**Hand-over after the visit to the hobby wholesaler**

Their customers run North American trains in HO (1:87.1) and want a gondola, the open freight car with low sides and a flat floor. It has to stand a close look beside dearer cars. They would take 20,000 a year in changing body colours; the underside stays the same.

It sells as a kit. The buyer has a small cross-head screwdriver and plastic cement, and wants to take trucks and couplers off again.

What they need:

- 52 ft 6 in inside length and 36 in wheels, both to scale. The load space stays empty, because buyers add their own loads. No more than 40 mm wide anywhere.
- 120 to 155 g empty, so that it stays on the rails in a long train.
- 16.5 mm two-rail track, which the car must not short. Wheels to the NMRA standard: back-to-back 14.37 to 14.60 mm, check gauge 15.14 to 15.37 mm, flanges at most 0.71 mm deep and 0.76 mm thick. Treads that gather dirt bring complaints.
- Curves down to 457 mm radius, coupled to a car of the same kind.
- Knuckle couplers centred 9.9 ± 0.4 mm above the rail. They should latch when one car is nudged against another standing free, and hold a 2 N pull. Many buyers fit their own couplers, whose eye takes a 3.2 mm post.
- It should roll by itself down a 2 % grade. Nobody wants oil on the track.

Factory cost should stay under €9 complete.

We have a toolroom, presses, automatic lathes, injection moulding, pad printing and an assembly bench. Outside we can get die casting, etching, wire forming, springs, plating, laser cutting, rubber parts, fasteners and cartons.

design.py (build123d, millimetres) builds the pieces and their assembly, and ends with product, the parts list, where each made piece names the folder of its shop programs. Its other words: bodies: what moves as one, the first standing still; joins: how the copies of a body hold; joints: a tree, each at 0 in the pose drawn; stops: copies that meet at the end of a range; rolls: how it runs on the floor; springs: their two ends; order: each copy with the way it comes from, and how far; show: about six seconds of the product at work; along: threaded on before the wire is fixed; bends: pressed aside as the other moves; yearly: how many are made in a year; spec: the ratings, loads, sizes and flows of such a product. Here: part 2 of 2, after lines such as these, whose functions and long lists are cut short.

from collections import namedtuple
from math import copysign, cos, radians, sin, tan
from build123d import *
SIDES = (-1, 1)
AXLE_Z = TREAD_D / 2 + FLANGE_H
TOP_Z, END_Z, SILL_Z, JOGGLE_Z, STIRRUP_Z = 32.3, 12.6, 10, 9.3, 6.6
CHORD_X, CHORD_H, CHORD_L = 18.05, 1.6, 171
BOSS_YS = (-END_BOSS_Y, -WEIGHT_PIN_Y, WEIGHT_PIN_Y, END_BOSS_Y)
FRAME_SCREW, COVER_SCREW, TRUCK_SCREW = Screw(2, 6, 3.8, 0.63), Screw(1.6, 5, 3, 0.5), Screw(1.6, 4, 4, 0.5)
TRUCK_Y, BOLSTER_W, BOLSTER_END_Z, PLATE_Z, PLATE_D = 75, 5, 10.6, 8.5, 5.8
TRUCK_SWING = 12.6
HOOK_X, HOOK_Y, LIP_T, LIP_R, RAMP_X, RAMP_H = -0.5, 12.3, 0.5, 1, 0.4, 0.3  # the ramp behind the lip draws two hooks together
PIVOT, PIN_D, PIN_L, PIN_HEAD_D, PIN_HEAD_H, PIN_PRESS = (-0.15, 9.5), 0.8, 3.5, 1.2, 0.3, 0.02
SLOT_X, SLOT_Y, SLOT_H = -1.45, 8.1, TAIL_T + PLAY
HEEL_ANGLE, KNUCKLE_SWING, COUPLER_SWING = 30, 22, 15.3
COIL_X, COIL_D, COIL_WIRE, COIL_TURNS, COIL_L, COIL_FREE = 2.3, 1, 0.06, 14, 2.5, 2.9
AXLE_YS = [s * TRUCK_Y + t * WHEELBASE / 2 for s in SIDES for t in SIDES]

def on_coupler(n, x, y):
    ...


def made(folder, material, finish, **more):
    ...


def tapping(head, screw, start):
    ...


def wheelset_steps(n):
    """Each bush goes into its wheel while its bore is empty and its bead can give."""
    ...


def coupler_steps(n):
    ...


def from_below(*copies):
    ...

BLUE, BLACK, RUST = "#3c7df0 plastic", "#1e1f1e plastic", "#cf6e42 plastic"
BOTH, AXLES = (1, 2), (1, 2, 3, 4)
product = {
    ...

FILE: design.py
    "pieces": {
        "Body": made("body", "HIPS", BLUE),
        "Brake wheel": made("brake_wheel", "HIPS", BLUE),
        "Weight": made("weight", "steel DC01", "zinc steel"),
        "Underframe": made("underframe", "HIPS", BLACK),
        "Brake cylinder": made("brake_cylinder", "HIPS", BLACK),
        "Air reservoir": made("reservoir", "HIPS", BLACK),
        "Control valve": made("valve", "HIPS", BLACK),
        "Coupler cover": made("cover", "HIPS", BLACK),
        "Coupler shank": made("coupler_shank", "acetal (POM)", RUST),
        "Knuckle": made("knuckle", "acetal (POM)", RUST),
        "Knuckle spring": made("knuckle_spring", "stainless steel 304", "stainless steel"),
        "Centring spring": made("centring_spring", "phosphor bronze", "phosphor bronze", flexible=True),
        "Truck frame": made("truck_frame", "acetal (POM)", BLACK),
        "Axle": made("axle", "brass C360", "nickel"),
        "Bush": made("bush", "acetal (POM)", BLACK),
        "Wheel": made("wheel", "brass C360", "nickel"),
        "Knuckle pin": {"bought": f"round head pin {PIN_D} x {PIN_L}, knurled for 1 mm under the head", "material": "stainless steel 304", "finish": "stainless steel"},
        "Frame screw": tapping("flat head", FRAME_SCREW, 1.2),
        "Cover screw": tapping("flat head", COVER_SCREW, 1),
        "Truck screw": tapping("ring head", TRUCK_SCREW, 0),
    },
    "bodies": {
        "car": ["Body-1", "Underframe-1", "Weight-1", "Weight-2"],
        **{f"truck {n}": [f"Truck frame-{n}"] for n in BOTH},
        **{f"wheelset {n}": [f"Axle-{n}", *[f"{piece}-{k}" for piece in ("Bush", "Wheel") for k in (2 * n - 1, 2 * n)]] for n in AXLES},
        **{f"coupler {n}": [f"Coupler shank-{n}", f"Knuckle pin-{n}"] for n in BOTH},
        **{f"knuckle {n}": [f"Knuckle-{n}"] for n in BOTH},
    },
    "joins": [
        ["Brake wheel-1", "Body-1", "glue"],  # solvent cement, here and below
        *[[f"{piece}-1", "Underframe-1", "glue"] for piece in ("Brake cylinder", "Air reservoir", "Control valve")],
        *[[f"Knuckle pin-{n}", f"Coupler shank-{n}", "press"] for n in BOTH],  # lightly, in the upper cheek, down to its head
        *[[f"Bush-{k}", f"Axle-{(k + 1) // 2}", "press"] for k in range(1, 9)],
        *[[f"Wheel-{k}", f"Bush-{k}", "press"] for k in range(1, 9)],  # and kept by the bead
        *[[f"Axle-{n}", f"Truck frame-{(n + 1) // 2}", "snap"] for n in AXLES],  # once past the barb, the points turn freely
    ],
    "joints": [
        # a truck also rocks about 2 degrees on its king pin
        *[{"name": f"swivel {n}", "type": "hinge", "on": "car", "moves": f"truck {n}", "at": [0, s * TRUCK_Y, PLATE_Z], "axis": [0, 0, 1], "range": [-TRUCK_SWING, TRUCK_SWING]} for n, s in zip(BOTH, SIDES)],
        *[{"name": f"axle {n}", "type": "hinge", "on": f"truck {(n + 1) // 2}", "moves": f"wheelset {n}", "at": [0, y, AXLE_Z], "axis": [1, 0, 0]} for n, y in zip(AXLES, AXLE_YS)],
        *[{"name": f"swing {n}", "type": "hinge", "on": "car", "moves": f"coupler {n}", "at": on_coupler(n, 0, 0), "axis": [0, 0, 1], "range": [-COUPLER_SWING, COUPLER_SWING]} for n in BOTH],
        *[{"name": f"open {n}", "type": "hinge", "on": f"coupler {n}", "moves": f"knuckle {n}", "at": on_coupler(n, *PIVOT), "axis": [0, 0, -1], "range": [0, KNUCKLE_SWING]} for n in BOTH],
    ],
    "stops": [
        *[{"joint": f"open {n}", "at": at, "between": [f"Knuckle-{n}", f"Coupler shank-{n}"]} for n in BOTH for at in (0, KNUCKLE_SWING)],
        *[{"joint": f"swing {n}", "at": s * COUPLER_SWING, "between": [f"Coupler shank-{n}", "Underframe-1"]} for n in BOTH for s in SIDES],
        *[{"joint": f"swivel {n}", "at": s * TRUCK_SWING, "between": [f"Wheel-{k}", f"Coupler cover-{n}"]} for n, s, k in ((1, 1, 1), (1, -1, 2), (2, 1, 8), (2, -1, 7))],
    ],
    "springs": [{"copy": f"Knuckle spring-{n}", "from": [f"coupler {n}", on_coupler(n, COIL_X, SLOT_Y)], "to": [f"knuckle {n}", on_coupler(n, COIL_X, SLOT_Y + COIL_L)]} for n in BOTH],
    "bends": [[f"Centring spring-{n}", f"Coupler shank-{n}"] for n in BOTH],
    "rolls": {"along": [0, 1, 0], "wheels": [[f"axle {n}", f"Wheel-{2 * n}"] for n in AXLES]},
    "order": [
        {"put": ["Body-1"]},
        from_below("Weight-1"), from_below("Weight-2"), from_below("Underframe-1"),
        from_below(*[f"Frame screw-{n + 1}" for n in range(len(BOSS_YS))]),
        from_below("Brake cylinder-1", "Air reservoir-1", "Control valve-1"),
        from_below("Centring spring-1", "Centring spring-2"),
        *[step for n in BOTH for step in (coupler_steps(n), from_below(f"@coupler {n}"))],
        from_below("Coupler cover-1", "Coupler cover-2"), from_below("Cover screw-1", "Cover screw-2"),
        *[step for n in AXLES for step in wheelset_steps(n)],
        *[{"group": f"truck {n}", "steps": [{"put": [f"Truck frame-{n}"]}, from_below(f"@wheelset {2 * n - 1}"), from_below(f"@wheelset {2 * n}")]} for n in BOTH],
        from_below("@truck 1"), from_below("@truck 2"), from_below("Truck screw-1", "Truck screw-2"),
        {"put": ["Brake wheel-1"], "from": [0, -1, 0], "travel": 6},
    ],
    "show": [
        {"move": {"roll": -80}, "seconds": 1.8},
        {"move": {"open 1": KNUCKLE_SWING, "open 2": KNUCKLE_SWING}, "seconds": 0.5},
        {"move": {"open 1": 0, "open 2": 0}, "seconds": 0.4},
        {"move": {"swivel 1": -10, "swivel 2": 10, "swing 1": -13, "swing 2": 13}, "seconds": 0.8},
        {"move": {"swivel 1": 0, "swivel 2": 0, "swing 1": 0, "swing 2": 0}, "seconds": 0.8},
        {"move": {"roll": 0}, "seconds": 1.8},
    ],
    "spec": {"size": [2 * CHORD_X, 203.5, TOP_Z], "grams": 138,
             "loads": [{"on": f"Knuckle-{n}", "newtons": 2, "way": [0, s, 0], "at": on_coupler(n, 0, HOOK_Y + RAMP_H)} for n, s in zip(BOTH, SIDES)]},
}
